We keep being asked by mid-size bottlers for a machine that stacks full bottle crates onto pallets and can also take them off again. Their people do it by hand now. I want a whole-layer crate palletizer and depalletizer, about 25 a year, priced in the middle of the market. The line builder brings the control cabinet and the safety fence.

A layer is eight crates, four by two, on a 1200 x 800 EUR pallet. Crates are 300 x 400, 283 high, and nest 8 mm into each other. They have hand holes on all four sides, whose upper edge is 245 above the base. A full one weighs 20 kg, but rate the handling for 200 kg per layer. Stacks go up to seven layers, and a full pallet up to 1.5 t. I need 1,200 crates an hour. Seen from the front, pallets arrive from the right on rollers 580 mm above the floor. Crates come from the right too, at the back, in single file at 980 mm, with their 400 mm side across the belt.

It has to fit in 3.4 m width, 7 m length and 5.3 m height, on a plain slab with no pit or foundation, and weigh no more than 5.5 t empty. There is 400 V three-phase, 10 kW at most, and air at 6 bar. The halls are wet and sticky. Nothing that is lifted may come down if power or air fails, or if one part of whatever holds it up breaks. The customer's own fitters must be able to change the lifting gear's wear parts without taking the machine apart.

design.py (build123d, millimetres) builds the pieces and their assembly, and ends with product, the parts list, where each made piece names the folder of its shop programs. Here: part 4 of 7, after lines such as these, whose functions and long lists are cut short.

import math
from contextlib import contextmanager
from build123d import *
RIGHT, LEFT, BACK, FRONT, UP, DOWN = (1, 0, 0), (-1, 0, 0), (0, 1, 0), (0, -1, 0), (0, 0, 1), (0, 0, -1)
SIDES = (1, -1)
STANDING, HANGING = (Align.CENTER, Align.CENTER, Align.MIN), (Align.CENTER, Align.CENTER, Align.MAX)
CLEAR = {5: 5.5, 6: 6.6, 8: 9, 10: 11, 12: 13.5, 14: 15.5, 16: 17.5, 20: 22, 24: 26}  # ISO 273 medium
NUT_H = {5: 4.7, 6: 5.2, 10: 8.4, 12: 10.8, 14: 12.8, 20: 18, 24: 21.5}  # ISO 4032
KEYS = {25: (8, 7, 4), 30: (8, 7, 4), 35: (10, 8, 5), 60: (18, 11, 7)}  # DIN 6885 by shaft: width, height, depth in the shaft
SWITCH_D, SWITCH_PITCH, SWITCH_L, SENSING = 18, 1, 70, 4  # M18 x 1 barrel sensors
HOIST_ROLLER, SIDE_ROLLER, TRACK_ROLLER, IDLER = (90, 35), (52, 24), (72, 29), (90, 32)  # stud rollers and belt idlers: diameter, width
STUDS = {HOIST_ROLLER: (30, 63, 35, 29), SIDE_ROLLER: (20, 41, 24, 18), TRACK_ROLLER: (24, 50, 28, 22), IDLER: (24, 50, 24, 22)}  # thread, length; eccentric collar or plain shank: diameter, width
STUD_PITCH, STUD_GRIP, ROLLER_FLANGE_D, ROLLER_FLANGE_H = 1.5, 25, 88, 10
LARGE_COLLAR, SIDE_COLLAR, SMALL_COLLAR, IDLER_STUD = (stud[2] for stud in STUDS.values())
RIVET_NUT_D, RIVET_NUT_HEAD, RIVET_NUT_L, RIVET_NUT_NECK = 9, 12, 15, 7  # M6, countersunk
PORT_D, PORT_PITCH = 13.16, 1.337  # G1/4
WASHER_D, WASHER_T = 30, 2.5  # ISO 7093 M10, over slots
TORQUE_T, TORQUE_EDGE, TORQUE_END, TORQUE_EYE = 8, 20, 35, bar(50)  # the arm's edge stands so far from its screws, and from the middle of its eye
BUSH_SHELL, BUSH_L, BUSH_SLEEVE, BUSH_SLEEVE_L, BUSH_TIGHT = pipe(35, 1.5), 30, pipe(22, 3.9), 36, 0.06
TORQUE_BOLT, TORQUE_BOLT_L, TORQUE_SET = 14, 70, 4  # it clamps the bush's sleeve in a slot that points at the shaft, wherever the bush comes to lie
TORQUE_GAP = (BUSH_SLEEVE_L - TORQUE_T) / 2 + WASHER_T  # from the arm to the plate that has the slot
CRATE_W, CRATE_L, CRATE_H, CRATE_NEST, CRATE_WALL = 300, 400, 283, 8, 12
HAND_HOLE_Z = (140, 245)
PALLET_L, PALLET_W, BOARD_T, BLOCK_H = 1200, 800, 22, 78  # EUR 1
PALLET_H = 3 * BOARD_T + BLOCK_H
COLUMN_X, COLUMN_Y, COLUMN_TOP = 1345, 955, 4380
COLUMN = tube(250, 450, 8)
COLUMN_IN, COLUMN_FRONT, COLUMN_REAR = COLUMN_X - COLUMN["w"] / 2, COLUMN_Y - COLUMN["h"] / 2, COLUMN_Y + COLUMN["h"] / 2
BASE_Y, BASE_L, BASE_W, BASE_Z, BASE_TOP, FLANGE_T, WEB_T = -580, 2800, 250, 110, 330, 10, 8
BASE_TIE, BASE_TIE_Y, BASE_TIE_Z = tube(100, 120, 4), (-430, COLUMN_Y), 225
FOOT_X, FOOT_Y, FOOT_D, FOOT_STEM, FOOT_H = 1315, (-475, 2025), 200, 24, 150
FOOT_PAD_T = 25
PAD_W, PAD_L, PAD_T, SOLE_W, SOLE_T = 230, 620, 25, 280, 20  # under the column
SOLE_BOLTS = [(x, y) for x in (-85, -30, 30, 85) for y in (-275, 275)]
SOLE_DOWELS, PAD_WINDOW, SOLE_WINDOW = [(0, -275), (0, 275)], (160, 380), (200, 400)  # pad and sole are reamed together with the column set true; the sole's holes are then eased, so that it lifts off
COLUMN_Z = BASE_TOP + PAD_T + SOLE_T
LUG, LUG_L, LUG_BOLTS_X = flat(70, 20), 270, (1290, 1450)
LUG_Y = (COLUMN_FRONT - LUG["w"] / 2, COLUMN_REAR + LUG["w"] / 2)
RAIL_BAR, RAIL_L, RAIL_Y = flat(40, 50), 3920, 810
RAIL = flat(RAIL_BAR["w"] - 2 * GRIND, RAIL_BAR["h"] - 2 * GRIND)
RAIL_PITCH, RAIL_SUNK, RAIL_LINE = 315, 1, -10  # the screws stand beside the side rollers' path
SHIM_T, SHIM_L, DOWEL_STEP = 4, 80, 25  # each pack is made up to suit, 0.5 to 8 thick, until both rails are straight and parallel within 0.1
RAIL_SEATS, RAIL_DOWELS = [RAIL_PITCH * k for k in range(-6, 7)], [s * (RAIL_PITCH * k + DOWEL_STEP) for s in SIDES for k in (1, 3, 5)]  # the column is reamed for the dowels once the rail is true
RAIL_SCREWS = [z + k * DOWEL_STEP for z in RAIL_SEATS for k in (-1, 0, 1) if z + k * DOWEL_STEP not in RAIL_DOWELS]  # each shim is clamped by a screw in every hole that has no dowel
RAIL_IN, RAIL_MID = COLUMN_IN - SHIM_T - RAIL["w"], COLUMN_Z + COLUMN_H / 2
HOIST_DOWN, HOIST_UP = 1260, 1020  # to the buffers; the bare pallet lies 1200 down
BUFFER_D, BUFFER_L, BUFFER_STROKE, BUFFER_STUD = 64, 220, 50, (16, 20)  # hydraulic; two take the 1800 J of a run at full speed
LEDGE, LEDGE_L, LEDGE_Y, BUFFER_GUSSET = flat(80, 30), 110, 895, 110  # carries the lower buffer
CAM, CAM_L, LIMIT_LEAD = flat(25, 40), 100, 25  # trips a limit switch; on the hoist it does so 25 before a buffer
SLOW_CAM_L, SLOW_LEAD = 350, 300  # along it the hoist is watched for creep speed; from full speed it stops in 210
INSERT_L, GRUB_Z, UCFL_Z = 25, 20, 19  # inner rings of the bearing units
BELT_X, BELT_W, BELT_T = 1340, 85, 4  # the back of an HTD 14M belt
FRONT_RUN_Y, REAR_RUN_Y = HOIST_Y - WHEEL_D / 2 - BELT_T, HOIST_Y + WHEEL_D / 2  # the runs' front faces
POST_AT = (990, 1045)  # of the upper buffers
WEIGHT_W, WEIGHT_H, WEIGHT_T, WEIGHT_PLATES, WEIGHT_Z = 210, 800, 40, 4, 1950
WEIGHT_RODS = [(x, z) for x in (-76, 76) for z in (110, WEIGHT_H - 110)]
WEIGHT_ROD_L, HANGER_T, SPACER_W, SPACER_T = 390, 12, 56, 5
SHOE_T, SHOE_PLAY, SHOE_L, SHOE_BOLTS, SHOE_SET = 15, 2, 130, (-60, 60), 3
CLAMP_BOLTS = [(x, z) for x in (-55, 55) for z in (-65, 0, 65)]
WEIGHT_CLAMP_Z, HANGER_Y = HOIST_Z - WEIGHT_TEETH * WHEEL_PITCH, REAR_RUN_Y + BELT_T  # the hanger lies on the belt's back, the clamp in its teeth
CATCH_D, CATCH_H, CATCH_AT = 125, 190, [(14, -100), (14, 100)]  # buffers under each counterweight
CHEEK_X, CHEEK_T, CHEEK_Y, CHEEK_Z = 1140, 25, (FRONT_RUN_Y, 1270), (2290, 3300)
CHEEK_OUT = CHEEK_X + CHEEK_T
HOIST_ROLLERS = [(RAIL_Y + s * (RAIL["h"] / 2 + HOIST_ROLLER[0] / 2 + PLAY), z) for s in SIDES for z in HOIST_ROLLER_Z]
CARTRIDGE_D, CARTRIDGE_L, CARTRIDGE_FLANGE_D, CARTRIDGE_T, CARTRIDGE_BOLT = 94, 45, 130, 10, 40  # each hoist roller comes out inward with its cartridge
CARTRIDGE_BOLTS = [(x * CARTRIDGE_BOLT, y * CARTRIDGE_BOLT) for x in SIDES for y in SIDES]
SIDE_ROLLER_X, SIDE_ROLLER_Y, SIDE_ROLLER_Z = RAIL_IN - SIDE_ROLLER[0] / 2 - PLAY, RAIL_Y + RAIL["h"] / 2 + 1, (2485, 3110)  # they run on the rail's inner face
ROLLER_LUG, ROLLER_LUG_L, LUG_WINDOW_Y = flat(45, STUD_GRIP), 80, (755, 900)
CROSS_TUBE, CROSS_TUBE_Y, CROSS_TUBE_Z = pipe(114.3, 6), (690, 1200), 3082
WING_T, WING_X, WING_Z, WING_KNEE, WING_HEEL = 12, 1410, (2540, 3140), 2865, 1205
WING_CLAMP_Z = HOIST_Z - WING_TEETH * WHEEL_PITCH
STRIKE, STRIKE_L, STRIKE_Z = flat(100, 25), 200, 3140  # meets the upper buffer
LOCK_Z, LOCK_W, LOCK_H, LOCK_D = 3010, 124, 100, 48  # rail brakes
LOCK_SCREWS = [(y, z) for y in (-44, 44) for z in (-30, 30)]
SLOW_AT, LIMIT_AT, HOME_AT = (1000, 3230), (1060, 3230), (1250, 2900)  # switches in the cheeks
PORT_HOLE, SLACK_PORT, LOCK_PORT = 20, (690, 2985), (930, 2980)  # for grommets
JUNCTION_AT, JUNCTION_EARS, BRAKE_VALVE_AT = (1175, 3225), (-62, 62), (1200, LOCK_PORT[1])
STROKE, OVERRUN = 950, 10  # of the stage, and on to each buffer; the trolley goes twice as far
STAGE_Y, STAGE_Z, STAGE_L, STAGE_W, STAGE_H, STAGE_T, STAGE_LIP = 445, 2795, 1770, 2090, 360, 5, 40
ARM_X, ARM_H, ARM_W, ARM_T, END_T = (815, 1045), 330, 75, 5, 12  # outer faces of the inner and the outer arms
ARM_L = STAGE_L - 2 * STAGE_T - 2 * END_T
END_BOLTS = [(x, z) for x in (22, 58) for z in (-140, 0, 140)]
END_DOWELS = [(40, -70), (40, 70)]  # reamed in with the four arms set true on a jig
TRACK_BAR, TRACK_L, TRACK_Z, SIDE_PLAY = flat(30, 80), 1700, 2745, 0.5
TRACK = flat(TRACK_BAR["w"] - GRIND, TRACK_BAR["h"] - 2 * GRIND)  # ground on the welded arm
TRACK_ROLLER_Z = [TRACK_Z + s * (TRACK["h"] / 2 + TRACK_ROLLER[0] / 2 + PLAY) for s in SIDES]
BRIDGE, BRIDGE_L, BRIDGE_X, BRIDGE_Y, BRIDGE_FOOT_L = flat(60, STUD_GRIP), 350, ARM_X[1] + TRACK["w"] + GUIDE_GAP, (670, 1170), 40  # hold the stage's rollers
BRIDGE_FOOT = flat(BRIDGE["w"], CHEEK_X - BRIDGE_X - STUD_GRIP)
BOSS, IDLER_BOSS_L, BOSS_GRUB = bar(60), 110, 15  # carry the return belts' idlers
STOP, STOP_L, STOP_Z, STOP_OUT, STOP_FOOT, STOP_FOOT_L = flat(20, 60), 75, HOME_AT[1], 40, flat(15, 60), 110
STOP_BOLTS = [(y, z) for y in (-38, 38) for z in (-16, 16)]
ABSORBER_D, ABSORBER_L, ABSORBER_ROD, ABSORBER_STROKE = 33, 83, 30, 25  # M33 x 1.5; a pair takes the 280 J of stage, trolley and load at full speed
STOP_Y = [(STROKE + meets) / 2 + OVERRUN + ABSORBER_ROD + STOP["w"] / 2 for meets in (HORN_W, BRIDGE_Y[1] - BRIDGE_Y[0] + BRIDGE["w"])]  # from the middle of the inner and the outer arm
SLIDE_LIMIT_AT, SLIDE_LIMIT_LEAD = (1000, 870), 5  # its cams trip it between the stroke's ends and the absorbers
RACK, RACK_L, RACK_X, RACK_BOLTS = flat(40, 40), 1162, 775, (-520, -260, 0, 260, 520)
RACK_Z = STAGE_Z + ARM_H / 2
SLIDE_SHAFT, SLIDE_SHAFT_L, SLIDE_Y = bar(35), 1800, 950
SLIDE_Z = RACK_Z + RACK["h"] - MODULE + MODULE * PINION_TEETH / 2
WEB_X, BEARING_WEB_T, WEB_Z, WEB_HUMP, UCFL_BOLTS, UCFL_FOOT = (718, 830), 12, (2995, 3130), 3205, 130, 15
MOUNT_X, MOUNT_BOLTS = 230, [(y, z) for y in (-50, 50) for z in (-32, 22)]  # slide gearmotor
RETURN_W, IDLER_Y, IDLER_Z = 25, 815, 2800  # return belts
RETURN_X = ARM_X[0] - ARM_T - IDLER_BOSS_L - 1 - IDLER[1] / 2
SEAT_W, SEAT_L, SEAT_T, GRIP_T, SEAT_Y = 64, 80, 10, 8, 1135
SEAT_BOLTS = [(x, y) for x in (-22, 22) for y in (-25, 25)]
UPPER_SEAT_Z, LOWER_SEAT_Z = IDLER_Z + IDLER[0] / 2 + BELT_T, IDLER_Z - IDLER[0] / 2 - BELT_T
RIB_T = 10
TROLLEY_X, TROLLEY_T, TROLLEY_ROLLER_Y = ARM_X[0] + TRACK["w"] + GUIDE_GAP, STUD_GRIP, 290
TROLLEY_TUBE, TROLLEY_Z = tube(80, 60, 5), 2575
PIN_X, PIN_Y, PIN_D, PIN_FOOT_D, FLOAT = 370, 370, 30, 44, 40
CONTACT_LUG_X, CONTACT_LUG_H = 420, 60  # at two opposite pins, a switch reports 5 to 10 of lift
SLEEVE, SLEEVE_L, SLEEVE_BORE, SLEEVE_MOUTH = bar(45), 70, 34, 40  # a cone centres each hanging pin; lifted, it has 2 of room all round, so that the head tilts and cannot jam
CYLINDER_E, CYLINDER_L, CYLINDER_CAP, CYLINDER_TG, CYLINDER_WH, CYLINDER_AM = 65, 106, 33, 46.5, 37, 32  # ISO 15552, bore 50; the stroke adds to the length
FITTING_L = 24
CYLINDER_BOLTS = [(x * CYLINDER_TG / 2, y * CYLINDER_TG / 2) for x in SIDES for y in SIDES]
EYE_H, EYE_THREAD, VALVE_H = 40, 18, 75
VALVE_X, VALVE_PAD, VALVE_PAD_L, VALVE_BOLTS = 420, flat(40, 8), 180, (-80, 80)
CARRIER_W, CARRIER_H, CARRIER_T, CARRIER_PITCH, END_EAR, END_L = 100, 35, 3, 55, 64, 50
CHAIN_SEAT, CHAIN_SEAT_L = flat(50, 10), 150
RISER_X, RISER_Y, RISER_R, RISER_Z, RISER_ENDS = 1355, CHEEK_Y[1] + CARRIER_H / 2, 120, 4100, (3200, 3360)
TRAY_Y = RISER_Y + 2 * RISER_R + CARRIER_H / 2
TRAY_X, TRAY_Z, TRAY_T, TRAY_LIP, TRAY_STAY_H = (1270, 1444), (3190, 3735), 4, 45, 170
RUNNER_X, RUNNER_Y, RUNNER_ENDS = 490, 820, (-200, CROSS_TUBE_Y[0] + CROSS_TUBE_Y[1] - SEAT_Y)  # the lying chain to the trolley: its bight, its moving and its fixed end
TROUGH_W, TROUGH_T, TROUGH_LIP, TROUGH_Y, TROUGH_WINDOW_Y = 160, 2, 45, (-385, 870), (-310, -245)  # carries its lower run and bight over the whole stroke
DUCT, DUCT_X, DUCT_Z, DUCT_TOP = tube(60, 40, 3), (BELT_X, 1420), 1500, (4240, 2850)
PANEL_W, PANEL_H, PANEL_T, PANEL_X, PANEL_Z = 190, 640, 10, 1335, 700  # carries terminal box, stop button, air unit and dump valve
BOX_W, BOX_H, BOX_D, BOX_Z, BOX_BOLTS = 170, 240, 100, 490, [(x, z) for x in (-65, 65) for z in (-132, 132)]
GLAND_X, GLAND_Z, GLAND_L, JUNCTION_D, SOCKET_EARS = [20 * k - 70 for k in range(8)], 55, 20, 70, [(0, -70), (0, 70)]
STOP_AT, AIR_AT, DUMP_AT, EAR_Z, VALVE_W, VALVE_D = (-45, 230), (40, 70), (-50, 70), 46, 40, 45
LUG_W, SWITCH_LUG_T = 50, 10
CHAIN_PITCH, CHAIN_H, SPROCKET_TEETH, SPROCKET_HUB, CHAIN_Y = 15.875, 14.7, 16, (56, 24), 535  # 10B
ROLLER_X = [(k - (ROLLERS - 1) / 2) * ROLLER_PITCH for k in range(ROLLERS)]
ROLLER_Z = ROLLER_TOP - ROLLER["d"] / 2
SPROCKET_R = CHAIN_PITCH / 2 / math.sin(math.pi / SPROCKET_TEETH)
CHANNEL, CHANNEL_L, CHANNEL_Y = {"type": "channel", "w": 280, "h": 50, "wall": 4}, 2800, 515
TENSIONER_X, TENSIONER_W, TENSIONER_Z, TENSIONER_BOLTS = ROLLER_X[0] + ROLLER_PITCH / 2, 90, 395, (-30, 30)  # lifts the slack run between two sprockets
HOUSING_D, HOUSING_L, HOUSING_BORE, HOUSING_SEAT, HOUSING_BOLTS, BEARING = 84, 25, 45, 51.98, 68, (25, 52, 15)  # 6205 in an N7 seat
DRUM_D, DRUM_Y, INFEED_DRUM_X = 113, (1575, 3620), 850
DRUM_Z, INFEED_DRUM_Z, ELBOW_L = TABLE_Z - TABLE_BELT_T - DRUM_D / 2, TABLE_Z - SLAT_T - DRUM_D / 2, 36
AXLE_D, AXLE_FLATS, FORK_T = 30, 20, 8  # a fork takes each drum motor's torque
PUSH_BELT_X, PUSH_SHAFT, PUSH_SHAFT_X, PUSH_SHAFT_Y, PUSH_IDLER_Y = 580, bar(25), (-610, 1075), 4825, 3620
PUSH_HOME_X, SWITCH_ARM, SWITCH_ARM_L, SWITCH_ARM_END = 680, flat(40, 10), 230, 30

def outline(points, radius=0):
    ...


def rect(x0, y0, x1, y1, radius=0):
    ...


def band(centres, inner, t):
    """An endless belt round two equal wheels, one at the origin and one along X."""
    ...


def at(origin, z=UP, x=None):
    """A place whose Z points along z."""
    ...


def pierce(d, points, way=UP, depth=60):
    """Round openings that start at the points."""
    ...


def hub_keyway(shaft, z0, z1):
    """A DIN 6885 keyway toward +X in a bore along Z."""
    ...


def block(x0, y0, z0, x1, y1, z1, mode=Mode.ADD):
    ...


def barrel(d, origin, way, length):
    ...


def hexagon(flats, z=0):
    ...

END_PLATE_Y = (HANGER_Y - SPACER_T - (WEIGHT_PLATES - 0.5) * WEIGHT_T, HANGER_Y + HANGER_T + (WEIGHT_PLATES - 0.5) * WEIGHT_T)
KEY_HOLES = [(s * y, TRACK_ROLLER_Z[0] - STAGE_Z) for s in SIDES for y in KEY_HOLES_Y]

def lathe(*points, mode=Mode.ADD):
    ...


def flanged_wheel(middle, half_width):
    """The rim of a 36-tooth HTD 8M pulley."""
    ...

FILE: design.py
def make_sprocket():
    with BuildPart() as sprocket:
        with BuildSketch(Plane.XY.offset(-4.5)):
            Circle(SPROCKET_R + 6)
            with PolarLocations(SPROCKET_R, SPROCKET_TEETH):
                Circle(5.1, mode=Mode.SUBTRACT)
                Polygon((-1.5, -4.87), (9, -9), (9, 9), (-1.5, 4.87), align=None, mode=Mode.SUBTRACT)
        extrude(amount=9)
        Cylinder(SPROCKET_HUB[0] / 2, SPROCKET_HUB[1], align=STANDING)
        pierce(BEARING[0], [(0, 0, -5)])
        hub_keyway(BEARING[0], -5, SPROCKET_HUB[1])
        pierce(6, [(SPROCKET_HUB[0] / 2, 0, GRUB_Z - 4)], LEFT, SPROCKET_HUB[0] / 2)
    return sprocket.part


def make_roller_chain():
    with BuildPart() as chain:
        centres = ROLLER_X[-1] - ROLLER_X[0]
        for s in SIDES:  # the links' plates
            extrude(Plane.XY.offset(s * 4.85) * band(centres, 2 * SPROCKET_R - CHAIN_H, CHAIN_H), amount=s * 3.4)
        ends = [Vector(0, SPROCKET_R).rotate(Axis.Z, k * 360 / SPROCKET_TEETH) for k in range(1, SPROCKET_TEETH // 2)]
        runs = [(k * CHAIN_PITCH, s * SPROCKET_R) for k in range(round(centres / CHAIN_PITCH) + 1) for s in SIDES]
        with Locations(*runs, *ends, *[Vector(centres, 0) - p for p in ends]):
            Cylinder(5.08, 9.7)
    return chain.part


def make_chain_tensioner():
    with BuildPart() as case:
        extrude(rect(-TENSIONER_W / 2, -45, TENSIONER_W / 2, 55, 4), amount=2 * (CHAIN_Y - CHANNEL_Y - CHANNEL["wall"]))
        pierce(16.1, [(0, -35, CHAIN_Y - CHANNEL_Y - CHANNEL["wall"])], BACK, 90)
        pierce(6, [(x, 0) for x in TENSIONER_BOLTS], UP, 20)
    return case.part


def make_tensioner_shoe():
    """It is drawn pushed in, under a new chain."""
    with BuildPart() as shoe:
        top, z = ROLLER_Z - SPROCKET_R - CHAIN_H / 2 - TENSIONER_Z, CHAIN_Y - CHANNEL_Y - CHANNEL["wall"]
        with BuildSketch(Plane.XY.offset(z)):
            with BuildLine():
                Polyline((TENSIONER_W / 2, top - 18), (TENSIONER_W / 2, top - 30), (-TENSIONER_W / 2, top - 30), (-TENSIONER_W / 2, top - 18))
                ThreePointArc((-TENSIONER_W / 2, top - 18), (0, top), (TENSIONER_W / 2, top - 18))
            make_face()
        extrude(amount=10, both=True)
        barrel(16, (0, -30, z), BACK, top + 5)
    return shoe.part


def make_pulley():
    with BuildPart() as pulley:
        w = RETURN_W / 2 + 2
        flanged_wheel(0, w)
        barrel(SPROCKET_HUB[0], (0, 0, w), UP, 18)
        pierce(PUSH_SHAFT["d"], [(0, 0, -20)])
        hub_keyway(PUSH_SHAFT["d"], -20, 40)
        pierce(6, [(SPROCKET_HUB[0] / 2, 0, GRUB_Z + 4)], LEFT, SPROCKET_HUB[0] / 2)
    return pulley.part


def make_endless_belt(centres, wheel, t, width):
    with BuildPart() as belt:
        extrude(band(centres, wheel, t), amount=width / 2, both=True)
    return belt.part


def make_drum_axle(length, driven=False):
    with BuildPart() as axle:
        Cylinder(AXLE_D / 2, length)
        Cylinder(40, length - 110)  # the stator or, in a tail drum, the bearings' spacer
        if driven:  # a steel elbow takes the cable to the side plate, clear of shell and belt
            block(-8, -ELBOW_L - 9, length / 2 - FORK_T - 1, 8, 0, length / 2 - 2)
        for s in SIDES:
            pierce(12, [(0, 0, s * length / 2)], (0, 0, -s), 28)
            for e in SIDES:
                block(e * AXLE_FLATS / 2, -AXLE_D, s * length / 2, e * AXLE_D, AXLE_D, s * (length / 2 - FORK_T - 1), Mode.SUBTRACT)
    return axle.part


def make_drum_shell(length):
    with BuildPart() as shell:
        Cylinder(DRUM_D / 2, length - 20)
        Cylinder(AXLE_D / 2 + 0.05, length, mode=Mode.SUBTRACT)
        Cylinder(DRUM_D / 2 - 4, length - 109.8, mode=Mode.SUBTRACT)
    return shell.part


# ================================================================ pneumatics and electrics
def port_z(stroke):
    return -CYLINDER_CAP / 2, CYLINDER_CAP / 2 - CYLINDER_L - stroke


def make_cylinder_body(stroke):
    with BuildPart() as body:
        half, length = CYLINDER_E / 2, CYLINDER_L + stroke
        for z in (-CYLINDER_CAP, -length):
            extrude(Plane.XY.offset(z) * rect(-half, -half, half, half, 6.5), amount=CYLINDER_CAP)
        extrude(Plane.XY.offset(-CYLINDER_CAP) * rect(1.5 - half, 1.5 - half, half - 1.5, half - 1.5, 8), amount=2 * CYLINDER_CAP - length)
        block(-half, -2.6, -CYLINDER_CAP, 4.5 - half, 2.6, CYLINDER_CAP - length, Mode.SUBTRACT)  # sensor slot
        barrel(40, (0, 0, 0), UP, 26.8)
        barrel(40, (0, 0, -length), DOWN, 4)
        pierce(50, [(0, 0, -CYLINDER_CAP)], DOWN, length - 2 * CYLINDER_CAP)
        pierce(20.2, [(0, 0, -CYLINDER_CAP)], UP, 2 * CYLINDER_CAP)
        pierce(8, CYLINDER_BOLTS, DOWN, 16)
        pierce(PORT_D, [(0, half, z) for z in port_z(stroke)], FRONT, 10)
    return body.part


def make_cylinder_rod(stroke):
    with BuildPart() as rod:
        z = CYLINDER_CAP - CYLINDER_L - stroke + 0.1
        barrel(49.8, (0, 0, z), UP, CYLINDER_L - 2 * CYLINDER_CAP - 0.2)
        barrel(20, (0, 0, z), UP, CYLINDER_WH - z)
        barrel(16, (0, 0, CYLINDER_WH), UP, CYLINDER_AM)
    return rod.part


def make_flow_control():
    with BuildPart() as fitting:
        Cylinder(PORT_D / 2, 8, align=HANGING)
        extrude(hexagon(17), amount=7)
        Cylinder(7, FITTING_L, align=STANDING)
    return fitting.part


def make_cylinder_sensor(stroke):
    with BuildPart() as sensor:
        Box(12, 5.2, stroke + 30)
    return sensor.part


def make_barrel_sensor():
    """Its face lies at the origin and looks along -Z."""
    with BuildPart() as sensor:
        Cylinder(SWITCH_D / 2, SWITCH_L - 12, align=STANDING)
        Cylinder(6, SWITCH_L, align=STANDING)  # M12 plug
    return sensor.part


def make_sensor_nut():
    with BuildPart() as nut:
        extrude(hexagon(24), amount=4)
        pierce(SWITCH_D, [(0, 0)])
    return nut.part


def make_light_barrier():
    with BuildPart() as eye:
        extrude(rect(-12, -16, 12, 16, 3), amount=-EYE_H)
        barrel(16, (0, 16, 14 - EYE_H), BACK, 2)  # lens
        pierce(12, [(0, 0)], DOWN, EYE_THREAD + 6)
    return eye.part


def make_valve_terminal():
    with BuildPart() as terminal:
        extrude(rect(-VALVE_PAD_L / 2, -20, VALVE_PAD_L / 2, 20, 4), amount=4)
        block(-65, -22, 4, 65, 22, VALVE_H - 25)
        for x in (-48, -16, 16, 48):  # four bistable valves
            block(x - 13, -22, 4, x + 13, 22, VALVE_H)
        pierce(CLEAR[6], [(x, 0) for x in VALVE_BOLTS])
    return terminal.part


def make_terminal_box(lid_holes):
    with BuildPart() as box:
        extrude(rect(-BOX_W / 2, -BOX_H / 2, BOX_W / 2, BOX_H / 2, 8), amount=BOX_D - 20)
        extrude(Plane.XY.offset(BOX_D - 20) * rect(-BOX_W / 2 - 2, -BOX_H / 2 - 2, BOX_W / 2 + 2, BOX_H / 2 + 2, 10), amount=20)  # lid
        extrude(rect(-BOX_W / 2 + 8, -BOX_H / 2 - 24, BOX_W / 2 - 8, BOX_H / 2 + 24, 4), amount=4)
        for s in SIDES:
            for x in GLAND_X:
                barrel(19, (x, s * BOX_H / 2, GLAND_Z), (0, s, 0), GLAND_L)
        pierce(CLEAR[6], BOX_BOLTS, UP, 4)
        for p in lid_holes:
            pierce(6, [(*p, BOX_D)], DOWN, 12)
    return box.part


def make_supply_socket():
    with BuildPart() as socket:
        extrude(rect(-22, -78, 22, 78, 5), amount=4)
        extrude(rect(-22, -60, 22, 60, 5), amount=29)
        extrude(Plane.XY.offset(14) * outline([(-17, -55), (17, -55), (17, 49), (11, 55), (-17, 55)]), amount=15, mode=Mode.SUBTRACT)  # one corner keys the plug
        pierce(CLEAR[6], SOCKET_EARS, UP, 4)
    return socket.part


def make_junction_box():
    with BuildPart() as box:
        extrude(rect(-50, -50, 50, 50, 6), amount=JUNCTION_D)
        extrude(rect(JUNCTION_EARS[0] - 10, -15, JUNCTION_EARS[1] + 10, 15, 4), amount=4)
        pierce(CLEAR[6], [(x, 0) for x in JUNCTION_EARS], UP, 4)
    return box.part


def eared(half_w):
    extrude(rect(-half_w, -EAR_Z - 10, half_w, EAR_Z + 10, 4), amount=4)
    pierce(CLEAR[6], [(0, s * EAR_Z) for s in SIDES], UP, 4)


def make_stop_station():
    with BuildPart() as station:
        extrude(rect(-34, -34, 34, 34, 6), amount=53)
        eared(15)
        barrel(28, (0, 0, 53), UP, 14)
    return station.part


def make_stop_button():
    with BuildPart() as button:
        lathe((0, 67), (11, 67), (11, 74), (20, 76), (20, 82), (12, 87), (0, 88))
    return button.part


def make_air_unit():
    with BuildPart() as unit:
        extrude(rect(-38, -25, 38, 25, 4), amount=60)
        eared(15)
        barrel(12, (38, 0, 30), RIGHT, 24)  # inlet nipple
        barrel(28, (22, 0, 60), UP, 22)  # shut-off valve
        barrel(36, (-18, 25, 35), BACK, 10)  # regulator knob
        barrel(40, (-18, -25, 38), FRONT, 10)  # filter bowl
        barrel(40, (-18, 0, 60), UP, 16)  # gauge
    return unit.part


def make_valve():
    with BuildPart() as valve:
        extrude(rect(-VALVE_W / 2, -32, VALVE_W / 2, 32, 3), amount=VALVE_D)
        eared(15)
        block(-11, 0, VALVE_D, 11, 30, VALVE_D + 20)  # coil and plug
    return valve.part


def make_energy_chain(first, second, radius):
    """The bight's centre is the origin. The legs run toward -X at Y = -radius and +radius; Z runs across."""
    with BuildPart() as chain:
        inner, outer = radius - CARRIER_H / 2, radius + CARRIER_H / 2
        with BuildSketch(mode=Mode.PRIVATE) as side:
            Circle(outer)
            Circle(inner, mode=Mode.SUBTRACT)
            add(rect(-outer, -outer, 0, outer), mode=Mode.SUBTRACT)
            add([rect(-first, -outer, 0, -inner), rect(-second, inner, 0, outer)])
        for s in SIDES:
            extrude(Plane.XY.offset(s * CARRIER_W / 2) * side.sketch, amount=-s * CARRIER_T)
        bars = [(-x, s * r) for s, length in ((-1, first), (1, second)) for x in range(int(length) - 12, 0, -CARRIER_PITCH) for r in (inner + CARRIER_T / 2, outer - CARRIER_T / 2)]
        with Locations(*bars):
            Box(24, CARRIER_T, CARRIER_W)
        for r in (inner + CARRIER_T / 2 + 0.8, outer - CARRIER_T / 2 - 0.8):
            with PolarLocations(r, 5, -66, 165):
                Box(CARRIER_T, 20, CARRIER_W)
    return chain.part


def make_chain_end():
    """It bridges the last link, which lies on the seat."""
    with BuildPart() as end:
        extrude(rect(-END_EAR - 10, -END_L / 2, END_EAR + 10, END_L / 2, 3), amount=CARRIER_T)
        block(-CARRIER_W / 2 - CARRIER_T, -END_L / 2, 0, CARRIER_W / 2 + CARRIER_T, END_L / 2, CARRIER_T + CARRIER_H)
        block(-CARRIER_W / 2, -END_L, 0, CARRIER_W / 2, END_L, CARRIER_H, Mode.SUBTRACT)
        pierce(CLEAR[6], [(s * END_EAR, 0) for s in SIDES])
    return end.part


# ================================================================ the load
def make_pallet():
    with BuildPart() as pallet:
        runners = [(-PALLET_W / 2 + 50, 100), (0, 145), (PALLET_W / 2 - 50, 100)]
        for y, w in runners:
            block(-PALLET_L / 2, y - w / 2, 0, PALLET_L / 2, y + w / 2, BOARD_T)
        for x in (72.5 - PALLET_L / 2, 0, PALLET_L / 2 - 72.5):
            for y, w in runners:
                block(x - 72.5, y - w / 2, BOARD_T, x + 72.5, y + w / 2, BOARD_T + BLOCK_H)
            block(x - 72.5, -PALLET_W / 2, BOARD_T + BLOCK_H, x + 72.5, PALLET_W / 2, PALLET_H - BOARD_T)
        for y, w in ((-327.5, 145), (-164, 100), (0, 145), (164, 100), (327.5, 145)):
            block(-PALLET_L / 2, y - w / 2, PALLET_H - BOARD_T, PALLET_L / 2, y + w / 2, PALLET_H)
    return pallet.part


def make_crate():
    with BuildPart() as crate:
        x, y, wall = CRATE_W / 2 - 0.5, CRATE_L / 2 - 0.5, CRATE_WALL
        extrude(Plane.XY.offset(CRATE_NEST) * rect(-x, -y, x, y, 12), amount=CRATE_H - CRATE_NEST)
        block(wall + 2 - x, wall + 2 - y, 0, x - wall - 2, y - wall - 2, CRATE_NEST)
        block(wall - x, wall - y, 16, x - wall, y - wall, CRATE_H, Mode.SUBTRACT)
        for plane, half, depth in ((Plane.XZ, x - 48, y), (Plane.YZ, y - 60, x)):
            extrude(plane * rect(-half, HAND_HOLE_Z[0], half, HAND_HOLE_Z[1]), amount=depth, both=True, mode=Mode.SUBTRACT)
            for s in SIDES:
                extrude(plane.offset(s * depth) * rect(-half, 35, half, HAND_HOLE_Z[0] - 18), amount=-s * 7, mode=Mode.SUBTRACT)
    return crate.part


def make_crates(rows):
    crate = make_crate()
    return Part([Pos((k - 1.5) * CRATE_W, y) * crate.solid() for k in range(4) for y in rows])


# ================================================================ putting it together
PLACES, STANDARD, BODIES, JOINS, JOINTS, COUPLES, STOPS, SLINGS, DRIVES, CABLES, ORDER = {}, {}, {"frame": []}, [], [], [], [], [], [], [], []
NOW = {"body": "frame", "steps": ORDER}
HAND = {1: "right", -1: "left"}
ROLLER_KINDS = {HOIST_ROLLER: "Large roller", SIDE_ROLLER: "Side roller", TRACK_ROLLER: "Small roller", IDLER: "Belt idler"}
NORMS = {"Bolt": "ISO4017", "Cap screw": "ISO4762", "Flat screw": "ISO10642", "Set screw": "ISO4026", "Threaded rod": "ROD", "Nut": "ISO4032", "Thin nut": "ISO4035"}


def copies(name, shape):
    return [place * shape for place in PLACES[name]]


def neg(way):
    return tuple(-c for c in way)


def plain(vector):
    return [round(c, 3) + 0 for c in vector]


def spot(place, *point):
    return plain((place * Pos(*point)).position)


def axis(place, way=UP):
    return plain((place * at((0, 0, 0), way)).z_axis.direction)


def mirrored(s, x, y, z, t):
    """A flat piece that is drawn for the right side and turned over for the left."""
    return at((s * x, y, z + t * (s < 0)), (0, 0, s), (s, 0, 0))


def sideways(s, x, t, y, z):
    """A plate in the YZ plane whose inner face lies x from the middle."""
    return at((x if s > 0 else -x - t, y, z), RIGHT)


def across(s, x, y, t, z):
    """A plate in the XZ plane whose rear face lies at y and whose X runs outward."""
    return at((s * x, y - t * (s < 0), z), (0, -s, 0), (s, 0, 0))


def outward(s, x, y, z):
    """Z runs away from the middle and Y up."""
    return at((s * x, y, z), (s, 0, 0), (0, s, 0))


def inward(s, x, y, z):
    return outward(-s, -x, y, z)


def rearward(x, y, z):
    """Z runs to the rear and Y up."""
    return at((x, y, z), BACK, LEFT)


@contextmanager
def on(body):
    before, NOW["body"] = NOW["body"], body
    yield
    NOW["body"] = before


def joint(name, kind, point, way, moves=None, **words):
    """Hangs a new body on the present one, and makes it the present one."""
    JOINTS.append({"name": name, "type": kind, "on": NOW["body"], "moves": moves or name, "at": plain(point), "axis": plain(way), **words})
    return on(moves or name)


@contextmanager
def aside(group):
    before, NOW["steps"] = NOW["steps"], []
    yield
    before.append({"group": group, "steps": NOW["steps"]})
    NOW["steps"] = before


def fit(way, travel, *names):
    NOW["steps"].append({"put": list(names), "from": plain(way), "travel": travel})


def carry(path, *names):
    NOW["steps"].append({"put": list(names), "path": [plain(move) for move in path]})


def lay(*names):
    NOW["steps"].append({"put": list(names), "in_place": "threaded"})  # belts and chains are led round open, and clamped, spliced or linked there


def put(name, place, way=None, travel=300, **joins):
    PLACES.setdefault(name, []).append(place)
    copy = f"{name}-{len(PLACES[name])}"
    BODIES.setdefault(NOW["body"], []).append(copy)
    JOINS.extend([copy, other, kind] for kind, others in joins.items() for other in others)
    if way:
        fit(way, travel, copy)
    return copy


def put_all(name, places, way, travel=300, **joins):
    names = [put(name, place, **joins) for place in places]
    fit(way, travel, *names)
    return names


def arrive(names, way, travel, then):
    """then: the further moves that lead out of a closed corner."""
    if then:
        carry([[c * travel for c in way], *then], *names)
    else:
        fit(way, travel, *names)


def screws(kind, d, length, place, points, way, travel=None, then=()):
    """Points and way are in the coordinates of the piece that lies at place. Each screw goes in with medium threadlocker."""
    name = f"{kind} M{d}x{length}"
    STANDARD[name] = {"bought": f"{NORMS[kind]} M{d}x{length}", "finish": "zinc steel"}
    arrive([put(name, place * at((*p, 0)[:3], neg(way))) for p in points], axis(place, neg(way)), travel or length + 5, then)


def spacers(name, section, place, points, way, tube_copy):
    """Welded into a tube, for the bolts that go through it along way."""
    put_all(name, [place * at((*p, 0)[:3], way) for p in points], axis(place, neg(way)), section["h"], weld=[tube_copy])


def rivet_nuts(points, way, tube_copy):
    put_all("Rivet nut", [at(p, way) for p in points], way, RIVET_NUT_L + 5, crimp=[tube_copy])


def washers(place, points, way, name="Large washer"):
    """Returns the place for the heads that bear on them."""
    put_all(name, [place * at((*p, 0)[:3], way) for p in points], axis(place, way), 20)
    return place * Pos(Vector(way) * WASHER_T)


def nuts(kind, size, place, points, way, travel=60, side=None, then=()):
    """side: where they come from, if they are held ready before their screw goes in."""
    name = f"{kind} M{size}"
    if name not in PIECES:
        STANDARD[name] = {"bought": f"{NORMS[kind]} M{size}", "finish": "zinc steel"}
    arrive([put(name, place * at((*p, 0)[:3], way)) for p in points], side or axis(place, way), travel, then)


def key(shaft, length, place, z, way=RIGHT, travel=20):
    """A key on the +X side of the shaft that lies along Z of place."""
    w, h, sunk = KEYS[shaft]
    name = f"Key {w}x{h}x{length}"
    STANDARD[name] = {"bought": f"parallel key DIN6885 A {w} x {h} x {length}, steel C45", "material": "steel C45", "finish": "bright steel", "grams": round(w * h * length * 0.0075)}
    return put(name, place * at((shaft / 2 - sunk, 0, z), RIGHT, UP), axis(place, way), travel)


def key_top(shaft):
    return shaft / 2 - KEYS[shaft][2] + KEYS[shaft][1]


def grub(bore, place):
    screws("Set screw", 6, 6, place, [(0, bore / 2 + 6, GRUB_Z)], FRONT)

def stud_roller(size, place, grip=STUD_GRIP, then=()):
    """grip: the thickness under its nut, or 0 if it needs none here."""
    kind, (d, length) = ROLLER_KINDS[size], STUDS[size][:2]
    stud = put(f"{kind} stud", place)
    with joint(stud.lower().replace(" stud-", " "), "hinge", place.position, axis(place)):
        ring = put(f"{kind} ring", place)
    arrive([stud, ring], axis(place), length + 5, then)
    if grip:
        nuts("Thin nut", f"{d}x{STUD_PITCH}", place, [(0, 0, -grip)], DOWN, length - grip + 3, then=then)
    return ring


def end_stop(x, s, e, y):
    """A shock absorber on the outer face of an arm, at its rear (e = 1) or front end. Returns its plunger."""
    foot, group = outward(s, x, STAGE_Y + e * y, STOP_Z), f"end stop {len(PLACES.get('Stop block', [])) + 1}"
    with aside(group):
        plate = put("Stop foot", foot * at((-STOP_FOOT_L / 2, 0, STOP_FOOT["w"] / 2), RIGHT, UP), UP)
        put("Stop block", foot * Pos(0, 0, STOP_FOOT["w"]), (s, 0, 0), weld=[plate])
    fit((0, e, 0), 200, "@" + group)
    screws("Bolt", 10, 35, foot, [(*p, STOP_FOOT["w"]) for p in STOP_BOLTS], DOWN)
    nuts("Nut", 10, foot, [(*p, -ARM_T) for p in STOP_BOLTS], DOWN, ARM_W + 10, then=[(0, -40 * e, 0), (0, 0, 300)])
    nose = at((s * (x + STOP_FOOT["w"] + STOP_OUT), STAGE_Y + e * (y - STOP["w"] / 2), STOP_Z), (0, -e, 0))
    plunger = put("Slide buffer plunger", nose)
    fit((0, e, 0), 60, put("Slide buffer", nose), plunger)
    put("Buffer nut", nose * at((0, 0, -STOP["w"]), DOWN), (0, e, 0), ABSORBER_L)
    return plunger


def hoist_buffer(place):
    fit(axis(place), 30, put("Hoist buffer", place), put("Hoist buffer plunger", place))


def eared_unit(place, *names, then=()):
    arrive([put(name, place) for name in names], axis(place), 100, then)
    screws("Cap screw", 6, 12, place, [(0, s * EAR_Z, 4) for s in SIDES], DOWN, 100, then)


def cylinder_fittings(place, stroke, body, sensor_name):
    put_all("Flow control", [place * at((0, CYLINDER_E / 2, z), BACK) for z in port_z(stroke)], axis(place, BACK), 20)
    put(sensor_name, place * Pos(-1.5 - CYLINDER_E / 2, 0, -(CYLINDER_L + stroke) / 2), axis(place, LEFT), 20, clamp=[body])


def sensor(name, place, reach):
    """It is screwed in from behind; reach: from its face to the back of its holder."""
    copy = put(name, place, axis(place), reach + 5)
    put("Sensor nut", place * Pos(0, 0, reach), axis(place), SWITCH_L)
    return copy


def level(points, z):
    for x, y in points:
        group = f"foot {len(PLACES.get('Levelling foot', [])) + 1}"
        with aside(group):
            put("Levelling foot", at((x, y, 0)), UP)
            nuts("Nut", FOOT_STEM, at((x, y, 0)), [(0, 0, z - FOOT_PAD_T - NUT_H[FOOT_STEM])], UP, 100)
        fit(DOWN, 80, "@" + group)


def belt_grip(seat, plate_way):
    """Clamps a narrow belt on the +Z face of a seat."""
    place = seat * Pos(0, 0, SEAT_T)
    plate = put("Clamp plate", place)
    carry([[10 * c for c in axis(place)], [100 * c for c in plate_way]], plate)
    screws("Cap screw", 6, 20, place, [(*p, BELT_T + GRIP_T) for p in SEAT_BOLTS], DOWN)
    return plate


def chain_end(place, sheet=0):
    """sheet: the thickness of a seat that is too thin to be tapped."""
    end = put("Chain end", place, axis(place), 60)
    screws("Cap screw", 6, 16 if sheet else 12, place, [(s * END_EAR, 0, CARRIER_T) for s in SIDES], DOWN)
    if sheet:
        nuts("Nut", 6, place, [(s * END_EAR, 0, -sheet) for s in SIDES], DOWN)
    return end


def terminal_box(name, place):
    put(name, place, axis(place), 100)
    screws("Cap screw", 6, 12, place, [(*p, 4) for p in BOX_BOLTS], DOWN)


def torque_arm(name, place, bush):
    """The eye is welded in and the bush pressed flush aside; then the arm goes onto its gearmotor's face."""
    eye = place * Pos(*bush, TORQUE_T / 2)
    with aside(name.lower()):
        arm = put(name, place, UP)
        seat = put("Torque eye", eye * Pos(0, 0, -BUSH_L / 2), axis(place), 50, weld=[arm])
        fit(axis(place), 50, put("Torque bush shell", eye, press=[seat]), put("Torque bush rubber", eye), put("Torque bush sleeve", eye))
    fit(axis(place, DOWN), 50, "@" + name.lower())


def anchor_arm(place, bush, t, side):
    """Bolts the bush to a plate t thick; the washer between them comes from side. The gearmotor slides along its shaft to suit, and its clamp ring is tightened last."""
    put("Washer M14", place * Pos(*bush, -TORQUE_GAP), side, 60)
    back = washers(place * Pos(0, 0, -TORQUE_GAP - t), [bush], DOWN, "Washer M14")
    screws("Bolt", TORQUE_BOLT, TORQUE_BOLT_L, place, [(*bush, (TORQUE_T + BUSH_SLEEVE_L) / 2)], DOWN)
    nuts("Nut", TORQUE_BOLT, back, [bush], DOWN, 25)


def build_base():
    webs = []
    for s in SIDES:
        with aside(f"{HAND[s]} base beam"):
            sole = put("Base sole", mirrored(s, COLUMN_X, BASE_Y, BASE_Z, FLANGE_T), UP)
            webs.append(put("Base web", at((s * COLUMN_X - WEB_T / 2, BASE_Y, BASE_Z + FLANGE_T), RIGHT), UP, weld=[sole]))
            flange = put("Base flange", mirrored(s, COLUMN_X, BASE_Y, BASE_TOP - FLANGE_T, FLANGE_T), UP, weld=webs[-1:])
            put("Column pad", at((s * COLUMN_X, COLUMN_Y, BASE_TOP)), UP, weld=[flange])
            put_all("Foot pad", [at((s * FOOT_X, y, BASE_Z - FOOT_PAD_T)) for y in FOOT_Y], DOWN, 50, weld=[sole])
    fit(UP, 400, "@right base beam")
    put_all("Base tie", [at((WEB_T / 2 - COLUMN_X, y, BASE_TIE_Z), RIGHT) for y in BASE_TIE_Y], LEFT, weld=webs)
    fit(LEFT, 300, "@left base beam")
    level([(s * FOOT_X, y) for s in SIDES for y in FOOT_Y], BASE_Z)
    put_all("Weight buffer", [at((s * (COLUMN_X + x), COLUMN_Y + y, BASE_TOP)) for s in SIDES for x, y in CATCH_AT], UP, 80)


def build_column(s):
    sole = at((s * COLUMN_X, COLUMN_Y, COLUMN_Z - SOLE_T))
    with aside(f"{HAND[s]} column"):
        column = put(f"{HAND[s].title()} column", at((s * COLUMN_X, COLUMN_Y, COLUMN_Z)), UP, weld=[put("Column sole", sole, UP)])
        put_all("Column lug", [outward(s, COLUMN_IN, y, COLUMN_TOP - LUG["h"] / 2) for y in LUG_Y], UP, 50, weld=[column])
        top = CHEEK_Z[0] - HOIST_DOWN - BUFFER_L
        ledge = put("Buffer ledge", inward(s, COLUMN_IN, LEDGE_Y, top - LEDGE["h"] / 2), (-s, 0, 0), weld=[column])
        put("Buffer gusset", across(s, COLUMN_IN, LEDGE_Y + RIB_T / 2, RIB_T, top - LEDGE["h"]), (-s, 0, 0), weld=[column, ledge])
        if s > 0:
            for name, (y, z), length, lead in (("Limit cam", LIMIT_AT, CAM_L, LIMIT_LEAD), ("Slow cam", SLOW_AT, SLOW_CAM_L, SLOW_LEAD)):
                put_all(name, [at((COLUMN_IN - CAM["w"] / 2, y, z + low)) for low in (lead - length - HOIST_DOWN, HOIST_UP - lead)], LEFT, weld=[column])
            y = COLUMN_REAR + DUCT["h"] / 2
            ducts = [put(name, at((x, y, DUCT_Z)), BACK, weld=[column]) for name, x in zip(("Long duct", "Short duct"), DUCT_X)]
            put("Service panel", rearward(PANEL_X, COLUMN_REAR, PANEL_Z), BACK, weld=[column])
            stay = put("Tray stay", at((TRAY_X[1], COLUMN_REAR, TRAY_Z[0]), RIGHT), BACK, weld=[column])
            put("Chain tray", at((RISER_X, TRAY_Y, TRAY_Z[1]), FRONT, DOWN), BACK, weld=[stay])
            for duct, x, end in zip(ducts, DUCT_X, DUCT_TOP):
                for z, way in ((DUCT_Z, DOWN), (end, UP)):
                    put("Duct grommet", at((x, y, z), way), way, 20, press=[duct])
        rail = at((s * (RAIL_IN + RAIL["w"] / 2), RAIL_Y, RAIL_MID - s * RAIL_L / 2), (0, 0, s), (s, 0, 0))
        put_all("Rail shim", [sideways(s, COLUMN_IN - SHIM_T, SHIM_T, RAIL_Y, RAIL_MID + z) for z in RAIL_SEATS], (-s, 0, 0), 50)
        guide = put("Guide rail", rail, (-s, 0, 0))
        screws("Flat screw", 8, 50, rail, [(RAIL_SUNK - RAIL["w"] / 2, RAIL_LINE, RAIL_L / 2 + z) for z in RAIL_SCREWS], RIGHT)
        put_all("Rail dowel", [rail * at((RAIL_SUNK - RAIL["w"] / 2, RAIL_LINE, RAIL_L / 2 + z), RIGHT) for z in RAIL_DOWELS], (-s, 0, 0), 60, press=[guide])
        hoist_buffer(at((s * (CHEEK_X + CHEEK_T / 2), LEDGE_Y, top)))
    put_all("Dowel", [sole * Pos(*p, SOLE_T - 40) for p in SOLE_DOWELS], UP, 40, press=[f"Column pad-{SIDES.index(s) + 1}"])
    fit(UP, CATCH_H, f"@{HAND[s]} column")
    screws("Bolt", 20, 40, sole, [(*p, SOLE_T) for p in SOLE_BOLTS], DOWN)


def build_counterweight(s):
    name, x = f"{HAND[s]} counterweight", s * BELT_X

    def plate(y):
        return rearward(x, y, WEIGHT_Z)

    front, rear = HANGER_Y - SPACER_T, HANGER_Y + HANGER_T
    with joint(name, "slide", (x, COLUMN_Y, WEIGHT_Z), UP, range=[-HOIST_UP, HOIST_DOWN]), aside(name):
        put("Weight hanger", plate(HANGER_Y), UP)
        put_all("Weight spacer", [rearward(x + dx, front, WEIGHT_Z) for dx, z in WEIGHT_RODS[::2]], FRONT)
        for k in range(WEIGHT_PLATES):
            kind = "Weight plate" if k < WEIGHT_PLATES - 1 else "Weight end plate"
            put(kind, plate(front - (k + 1) * WEIGHT_T), FRONT)
            put(kind, plate(rear + k * WEIGHT_T), BACK)
        stack = WEIGHT_PLATES * WEIGHT_T
        screws("Threaded rod", 20, WEIGHT_ROD_L, plate((front + rear - WEIGHT_ROD_L) / 2), WEIGHT_RODS, UP)
        nuts("Nut", 20, plate(front - stack), WEIGHT_RODS, DOWN)
        nuts("Nut", 20, plate(rear + stack), WEIGHT_RODS, UP)
        for z, way in ((WEIGHT_Z + WEIGHT_H, UP), (WEIGHT_Z - SHOE_T, DOWN)):
            put("Front shoe", mirrored(s, COLUMN_X, COLUMN_FRONT + COLUMN["wall"], z, SHOE_T), way)
            put("Rear shoe", at((s * COLUMN_X, COLUMN_REAR - COLUMN["wall"], z + SHOE_T * (s > 0)), (0, 0, -s), (s, 0, 0)), way)
            points = [(dx, y) for dx in SHOE_BOLTS for y in END_PLATE_Y]
            screws("Bolt", 10, 35, washers(Pos(x, 0, z + SHOE_T * (way == UP)), points, way), points, neg(way))
        clamp = put("Belt clamp", at((x, HANGER_Y, WEIGHT_CLAMP_Z), FRONT), FRONT)
        screws("Bolt", 10, 35, at((x, rear, WEIGHT_CLAMP_Z), FRONT), CLAMP_BOLTS, UP)
    fit(UP, COLUMN_TOP - WEIGHT_Z + 50, "@" + name)
    COUPLES.append({"follows": name, "drive": "hoist", "ratio": -1, "cable": True})
    return clamp


def build_carriage_frame():
    cheeks = [sideways(s, CHEEK_X, CHEEK_T, RAIL_Y, CROSS_TUBE_Z) for s in SIDES]
    first = put("Cheek", cheeks[0], UP)
    tubes = put_all("Cross tube", [at((-CHEEK_X, y, CROSS_TUBE_Z), RIGHT) for y in CROSS_TUBE_Y], LEFT, weld=[first])
    webs = [sideways(s, x, BEARING_WEB_T, SLIDE_Y, SLIDE_Z) for s in SIDES for x in (WEB_X[0] - BEARING_WEB_T, WEB_X[1])]
    fit(LEFT, 2 * CHEEK_X, *[put("Bearing web", web, weld=tubes) for web in webs], put("Motor web", at((MOUNT_X + TORQUE_T + TORQUE_GAP, SLIDE_Y, SLIDE_Z), RIGHT), weld=tubes))
    names = [first, put("Cheek", cheeks[1], LEFT, weld=tubes)]
    hangers = put_all("Seat hanger", [at((s * RETURN_X - RIB_T / 2, SEAT_Y, UPPER_SEAT_Z + SEAT_T), RIGHT) for s in SIDES], DOWN, weld=tubes[1:])
    for s, hanger in zip(SIDES, hangers):
        put("Clamp seat", upper_seat(s), DOWN, weld=[hanger])
    hanger = put("Seat hanger", inward(1, RUNNER_X + RIB_T / 2, RUNNER_ENDS[1], UPPER_SEAT_Z + SEAT_T), DOWN, weld=tubes[:1])
    put("Chain seat", at((RUNNER_X - CHAIN_SEAT_L / 2, RUNNER_ENDS[1], UPPER_SEAT_Z + CHAIN_SEAT["h"] / 2), RIGHT), DOWN, weld=[hanger])
    put("Chain arm", at((RISER_X, CHEEK_Y[1], RISER_ENDS[0] + END_L / 2), FRONT), RIGHT, weld=[first])
    under = CROSS_TUBE_Z - CROSS_TUBE["d"] / 2
    put("Switch arm", at((SLIDE_LIMIT_AT[0], SLIDE_LIMIT_AT[1] + SWITCH_ARM_END, under - SWITCH_ARM["h"] / 2), FRONT), DOWN, weld=tubes[:1])
    for s, cheek in zip(SIDES, names):
        for y in BRIDGE_Y:
            low = TRACK_Z - BRIDGE_L / 2
            feet = [at((s * (CHEEK_X - BRIDGE_FOOT["h"] / 2), y, z), UP, BACK) for z in (low, low + BRIDGE_L - BRIDGE_FOOT_L)]
            feet = put_all("Bridge foot", feet, (-s, 0, 0), 50, weld=[cheek])
            put("Roller bridge", at((s * (BRIDGE_X + STUD_GRIP / 2), y, low), UP, (0, s, 0)), (-s, 0, 0), 50, weld=feet)
        put_all("Roller lug", [at((s * SIDE_ROLLER_X, SIDE_ROLLER_Y + STUD_GRIP / 2, z - ROLLER_LUG_L / 2)) for z in SIDE_ROLLER_Z], (s, 0, 0), 50, weld=[cheek])
        strike = put("Strike plate", inward(s, CHEEK_X, POST_AT[1], STRIKE_Z - STRIKE["h"] / 2), UP, weld=[cheek])
        put("Buffer gusset", across(s, CHEEK_X, POST_AT[1] + RIB_T / 2, RIB_T, STRIKE_Z - STRIKE["h"]), (-s, 0, 0), 100, weld=[cheek, strike])
        put("Wing", across(s, BELT_X, FRONT_RUN_Y, WING_T, WING_CLAMP_Z), FRONT, weld=[cheek])
    for s, cheek in zip(SIDES, names):
        for y, z in HOIST_ROLLERS:
            place, group = outward(s, CHEEK_X - CARTRIDGE_T, y, z), f"hoist roller {len(PLACES.get('Roller cartridge', [])) + 1}"
            with aside(group):
                put("Roller cartridge", place, UP)
                stud_roller(HOIST_ROLLER, place * Pos(0, 0, CARTRIDGE_L), CARTRIDGE_L)
            fit((-s, 0, 0), 90, "@" + group)
            screws("Cap screw", 8, 30, place, CARTRIDGE_BOLTS, UP)
        for z in SIDE_ROLLER_Z:
            stud_roller(SIDE_ROLLER, at((s * SIDE_ROLLER_X, SIDE_ROLLER_Y, z), FRONT), then=[(-80 * s, 0, 0)])
        brake = outward(s, CHEEK_OUT, RAIL_Y, LOCK_Z)
        put("Rail brake", brake, (s, 0, 0))
        screws("Cap screw", 10, 40, brake, [(*p, -CHEEK_T) for p in LOCK_SCREWS], UP, 100)
        for y in BRIDGE_Y:
            nuts("Thin nut", f"{STUDS[TRACK_ROLLER][0]}x{STUD_PITCH}", inward(s, BRIDGE_X, y, 0), [(0, z, -STUD_GRIP) for z in TRACK_ROLLER_Z], DOWN, side=BACK)
            for z in TRACK_ROLLER_Z:
                stud_roller(TRACK_ROLLER, inward(s, BRIDGE_X, y, z), 0)
        put_all("Cheek grommet", [inward(s, CHEEK_X, *p) for p in (SLACK_PORT, LOCK_PORT)], (-s, 0, 0), 40, press=[cheek])
    face = COLUMN_IN - CAM["w"] - SENSING
    for p in (SLOW_AT, LIMIT_AT):
        sensor("Safety switch", at((face, *p), LEFT), face - CHEEK_X)
    sensor("Safety switch", at((*SLIDE_LIMIT_AT, SLIDE_LIMIT_Z)), under - SLIDE_LIMIT_Z)
    sensor("Proximity switch", at((HOME_X, *HOME_AT), RIGHT), CHEEK_OUT - HOME_X)
    box = inward(1, CHEEK_X, *JUNCTION_AT)
    put("Junction box", box, LEFT)
    screws("Cap screw", 6, 12, box, [(x, 0, 4) for x in JUNCTION_EARS], DOWN)
    eared_unit(BRAKE_VALVE, "Brake valve", then=[(0, 0, -600)])


HOME_X, SLIDE_LIMIT_Z = ARM_X[1] + STOP_FOOT["w"] + STOP_L + SENSING, RACK_Z + CAM["w"] + SENSING  # the switches' faces
BRAKE_VALVE = at((CHEEK_X, *BRAKE_VALVE_AT), LEFT, UP)


def upper_seat(s):
    return at((s * RETURN_X, SEAT_Y, UPPER_SEAT_Z + SEAT_T), DOWN)


def lower_seat(s):
    return at((s * RETURN_X, 0, LOWER_SEAT_Z - SEAT_T))


def build_trolley():
    first = put("Trolley plate", sideways(1, TROLLEY_X, TROLLEY_T, 0, TROLLEY_Z), UP)
    tubes = put_all("Trolley tube", [at((-TROLLEY_X, s * PIN_Y, TROLLEY_Z), RIGHT) for s in SIDES], LEFT, weld=[first])
    put("Trolley plate", sideways(-1, TROLLEY_X, TROLLEY_T, 0, TROLLEY_Z), LEFT, weld=tubes)
    for s, cross in zip(SIDES, tubes):
        put_all("Pin sleeve", [at((x, s * PIN_Y, TROLLEY_Z - SLEEVE_L / 2)) for x in (PIN_X, -PIN_X)], UP, 100, weld=[cross])
        put("Contact lug", outward(s, CONTACT_LUG_X, s * PIN_Y, CONTACT_SWITCH_Z - LUG_W / 2), DOWN, weld=[cross])
        rib = put("Trolley rib", at((s * RETURN_X - RIB_T / 2, 0, TROLLEY_Z), RIGHT), UP, weld=tubes)
        put("Clamp seat", lower_seat(s), UP, weld=[rib])
    put("Chain trough", at((RUNNER_X, TROUGH_Y[0], TROLLEY_Z + TROLLEY_TUBE["h"] / 2), UP, BACK), UP, weld=tubes)
    for s in SIDES:
        sensor("Proximity switch", outward(s, CONTACT_SWITCH_X, s * PIN_Y, CONTACT_SWITCH_Z), CONTACT_LUG_X + SWITCH_LUG_T - CONTACT_SWITCH_X)
        for e in SIDES:
            for z in TRACK_ROLLER_Z:
                stud_roller(TRACK_ROLLER, inward(s, TROLLEY_X, e * TROLLEY_ROLLER_Y, z))


CONTACT_SWITCH_X, CONTACT_SWITCH_Z = PIN_X + PIN_FOOT_D / 2 + SENSING, TROLLEY_Z - TROLLEY_TUBE["h"] / 2 - CONTACT_LUG_H + LUG_W / 2


def build_arm(s, inner):
    x = ARM_X[0] if inner else ARM_X[1]
    place, group = inward(s, x, STAGE_Y, STAGE_Z), f"{HAND[s]} {'inner' if inner else 'outer'} arm"
    with aside(group):
        arm = put("Inner arm" if inner else "Outer arm", place, UP)
        for e in SIDES:
            put("Arm end", at((s * x, STAGE_Y + e * ARM_L / 2, STAGE_Z), (0, e, 0), (-s, 0, 0)), (0, e, 0), weld=[arm])
        put("Track", rearward(s * (x + TRACK["w"] / 2), STAGE_Y - TRACK_L / 2, TRACK_Z), (s, 0, 0), weld=[arm])
        if inner:
            put_all("Idler boss", [inward(s, x - ARM_T, STAGE_Y + e * IDLER_Y, IDLER_Z) for e in SIDES], (-s, 0, 0), weld=[arm])
            for e in SIDES:
                idler = inward(s, x - ARM_T - IDLER_BOSS_L, STAGE_Y + e * IDLER_Y, IDLER_Z)
                stud_roller(IDLER, idler, 0)
                screws("Set screw", 8, 16, idler, [(0, IDLER_STUD / 2 + 16, -BOSS_GRUB)], FRONT)
            put("Slide rack", rearward(s * RACK_X, STAGE_Y - RACK_L / 2, RACK_Z + RACK["h"] / 2), UP)
            screws("Bolt", 8, 20, Pos(s * RACK_X, STAGE_Y, RACK_Z - ARM_T), [(0, y) for y in RACK_BOLTS], UP)
        else:
            if s > 0:
                cam_x, y = SLIDE_LIMIT_AT
                put_all("Limit cam", [at((cam_x, y + start, RACK_Z + CAM["w"] / 2), BACK, UP) for start in (SLIDE_LIMIT_LEAD, -STROKE - SLIDE_LIMIT_LEAD - CAM_L)], UP, weld=[arm])
            put_all("Blanking plug", [place * at((*p, 0), DOWN) for p in KEY_HOLES], (s, 0, 0), 20, snap=[arm])
    return "@" + group


def bolt_plate(place, arms, plate):
    screws("Bolt", 12, 20, place, [(s * (arm - x), z) for s in SIDES for arm in arms for x, z in END_BOLTS], UP)
    put_all("Arm dowel", [place * Pos(s * (arm - x), z) for s in SIDES for arm in arms for x, z in END_DOWELS], axis(place, DOWN), 20, press=[plate])


def end_stops(name, arm, e, other, value):
    """On both inner (arm 0) or outer arms. The right one meets the other copy at that value of the joint."""
    plungers = [end_stop(ARM_X[arm], s, e, STOP_Y[arm]) for s in SIDES]
    STOPS.append({"joint": name, "at": value, "between": [plungers[0], other]})


def build_telescope():
    front, rear = rearward(0, STAGE_Y - STAGE_L / 2, STAGE_Z), at((0, STAGE_Y + STAGE_L / 2, STAGE_Z), FRONT)
    belts = []
    with joint("slide", "slide", (0, STAGE_Y, TRACK_Z), BACK, "stage", range=[-OVERRUN, STROKE + OVERRUN]):
        with aside("telescope"):
            with joint("trolley", "slide", (0, 0, TRACK_Z), BACK, range=[-OVERRUN, STROKE + OVERRUN]):
                build_trolley()
            fit(FRONT, STAGE_L, *[build_arm(s, True) for s in SIDES])
            plate = put("Rear plate", rear, BACK)
            bolt_plate(rear, ARM_X[:1], plate)
            end_stops("trolley", 0, 1, "Trolley plate-1", STROKE + OVERRUN)
            end_stops("trolley", 0, -1, "Trolley plate-1", -OVERRUN)
            for s in SIDES:
                fit(FRONT, STAGE_L, build_arm(s, False))
            bolt_plate(rear, ARM_X[1:], plate)
            end_stops("slide", 1, 1, "Roller bridge-2", -OVERRUN)
            for s in SIDES:
                belts.append(put("Return belt", at((s * RETURN_X, STAGE_Y - IDLER_Y, IDLER_Z), RIGHT)))
                lay(belts[-1])
                with on("trolley"):
                    JOINS.append([belts[-1], belt_grip(lower_seat(s), (-s, 0, 0)), "clamp"])
        fit(BACK, STAGE_L, "@telescope")
        end_stops("slide", 1, -1, "Roller bridge-1", STROKE + OVERRUN)
        bolt_plate(front, ARM_X, put("Front plate", front, FRONT))
    for s, belt in zip(SIDES, belts):
        JOINS.append([belt, belt_grip(upper_seat(s), (-s, 0, 0)), "clamp"])
        SLINGS.append([belt, "carriage", "trolley"])  # it runs round its idlers and never folds
    COUPLES.append({"follows": "trolley", "drive": "slide", "ratio": 1, "cable": True})
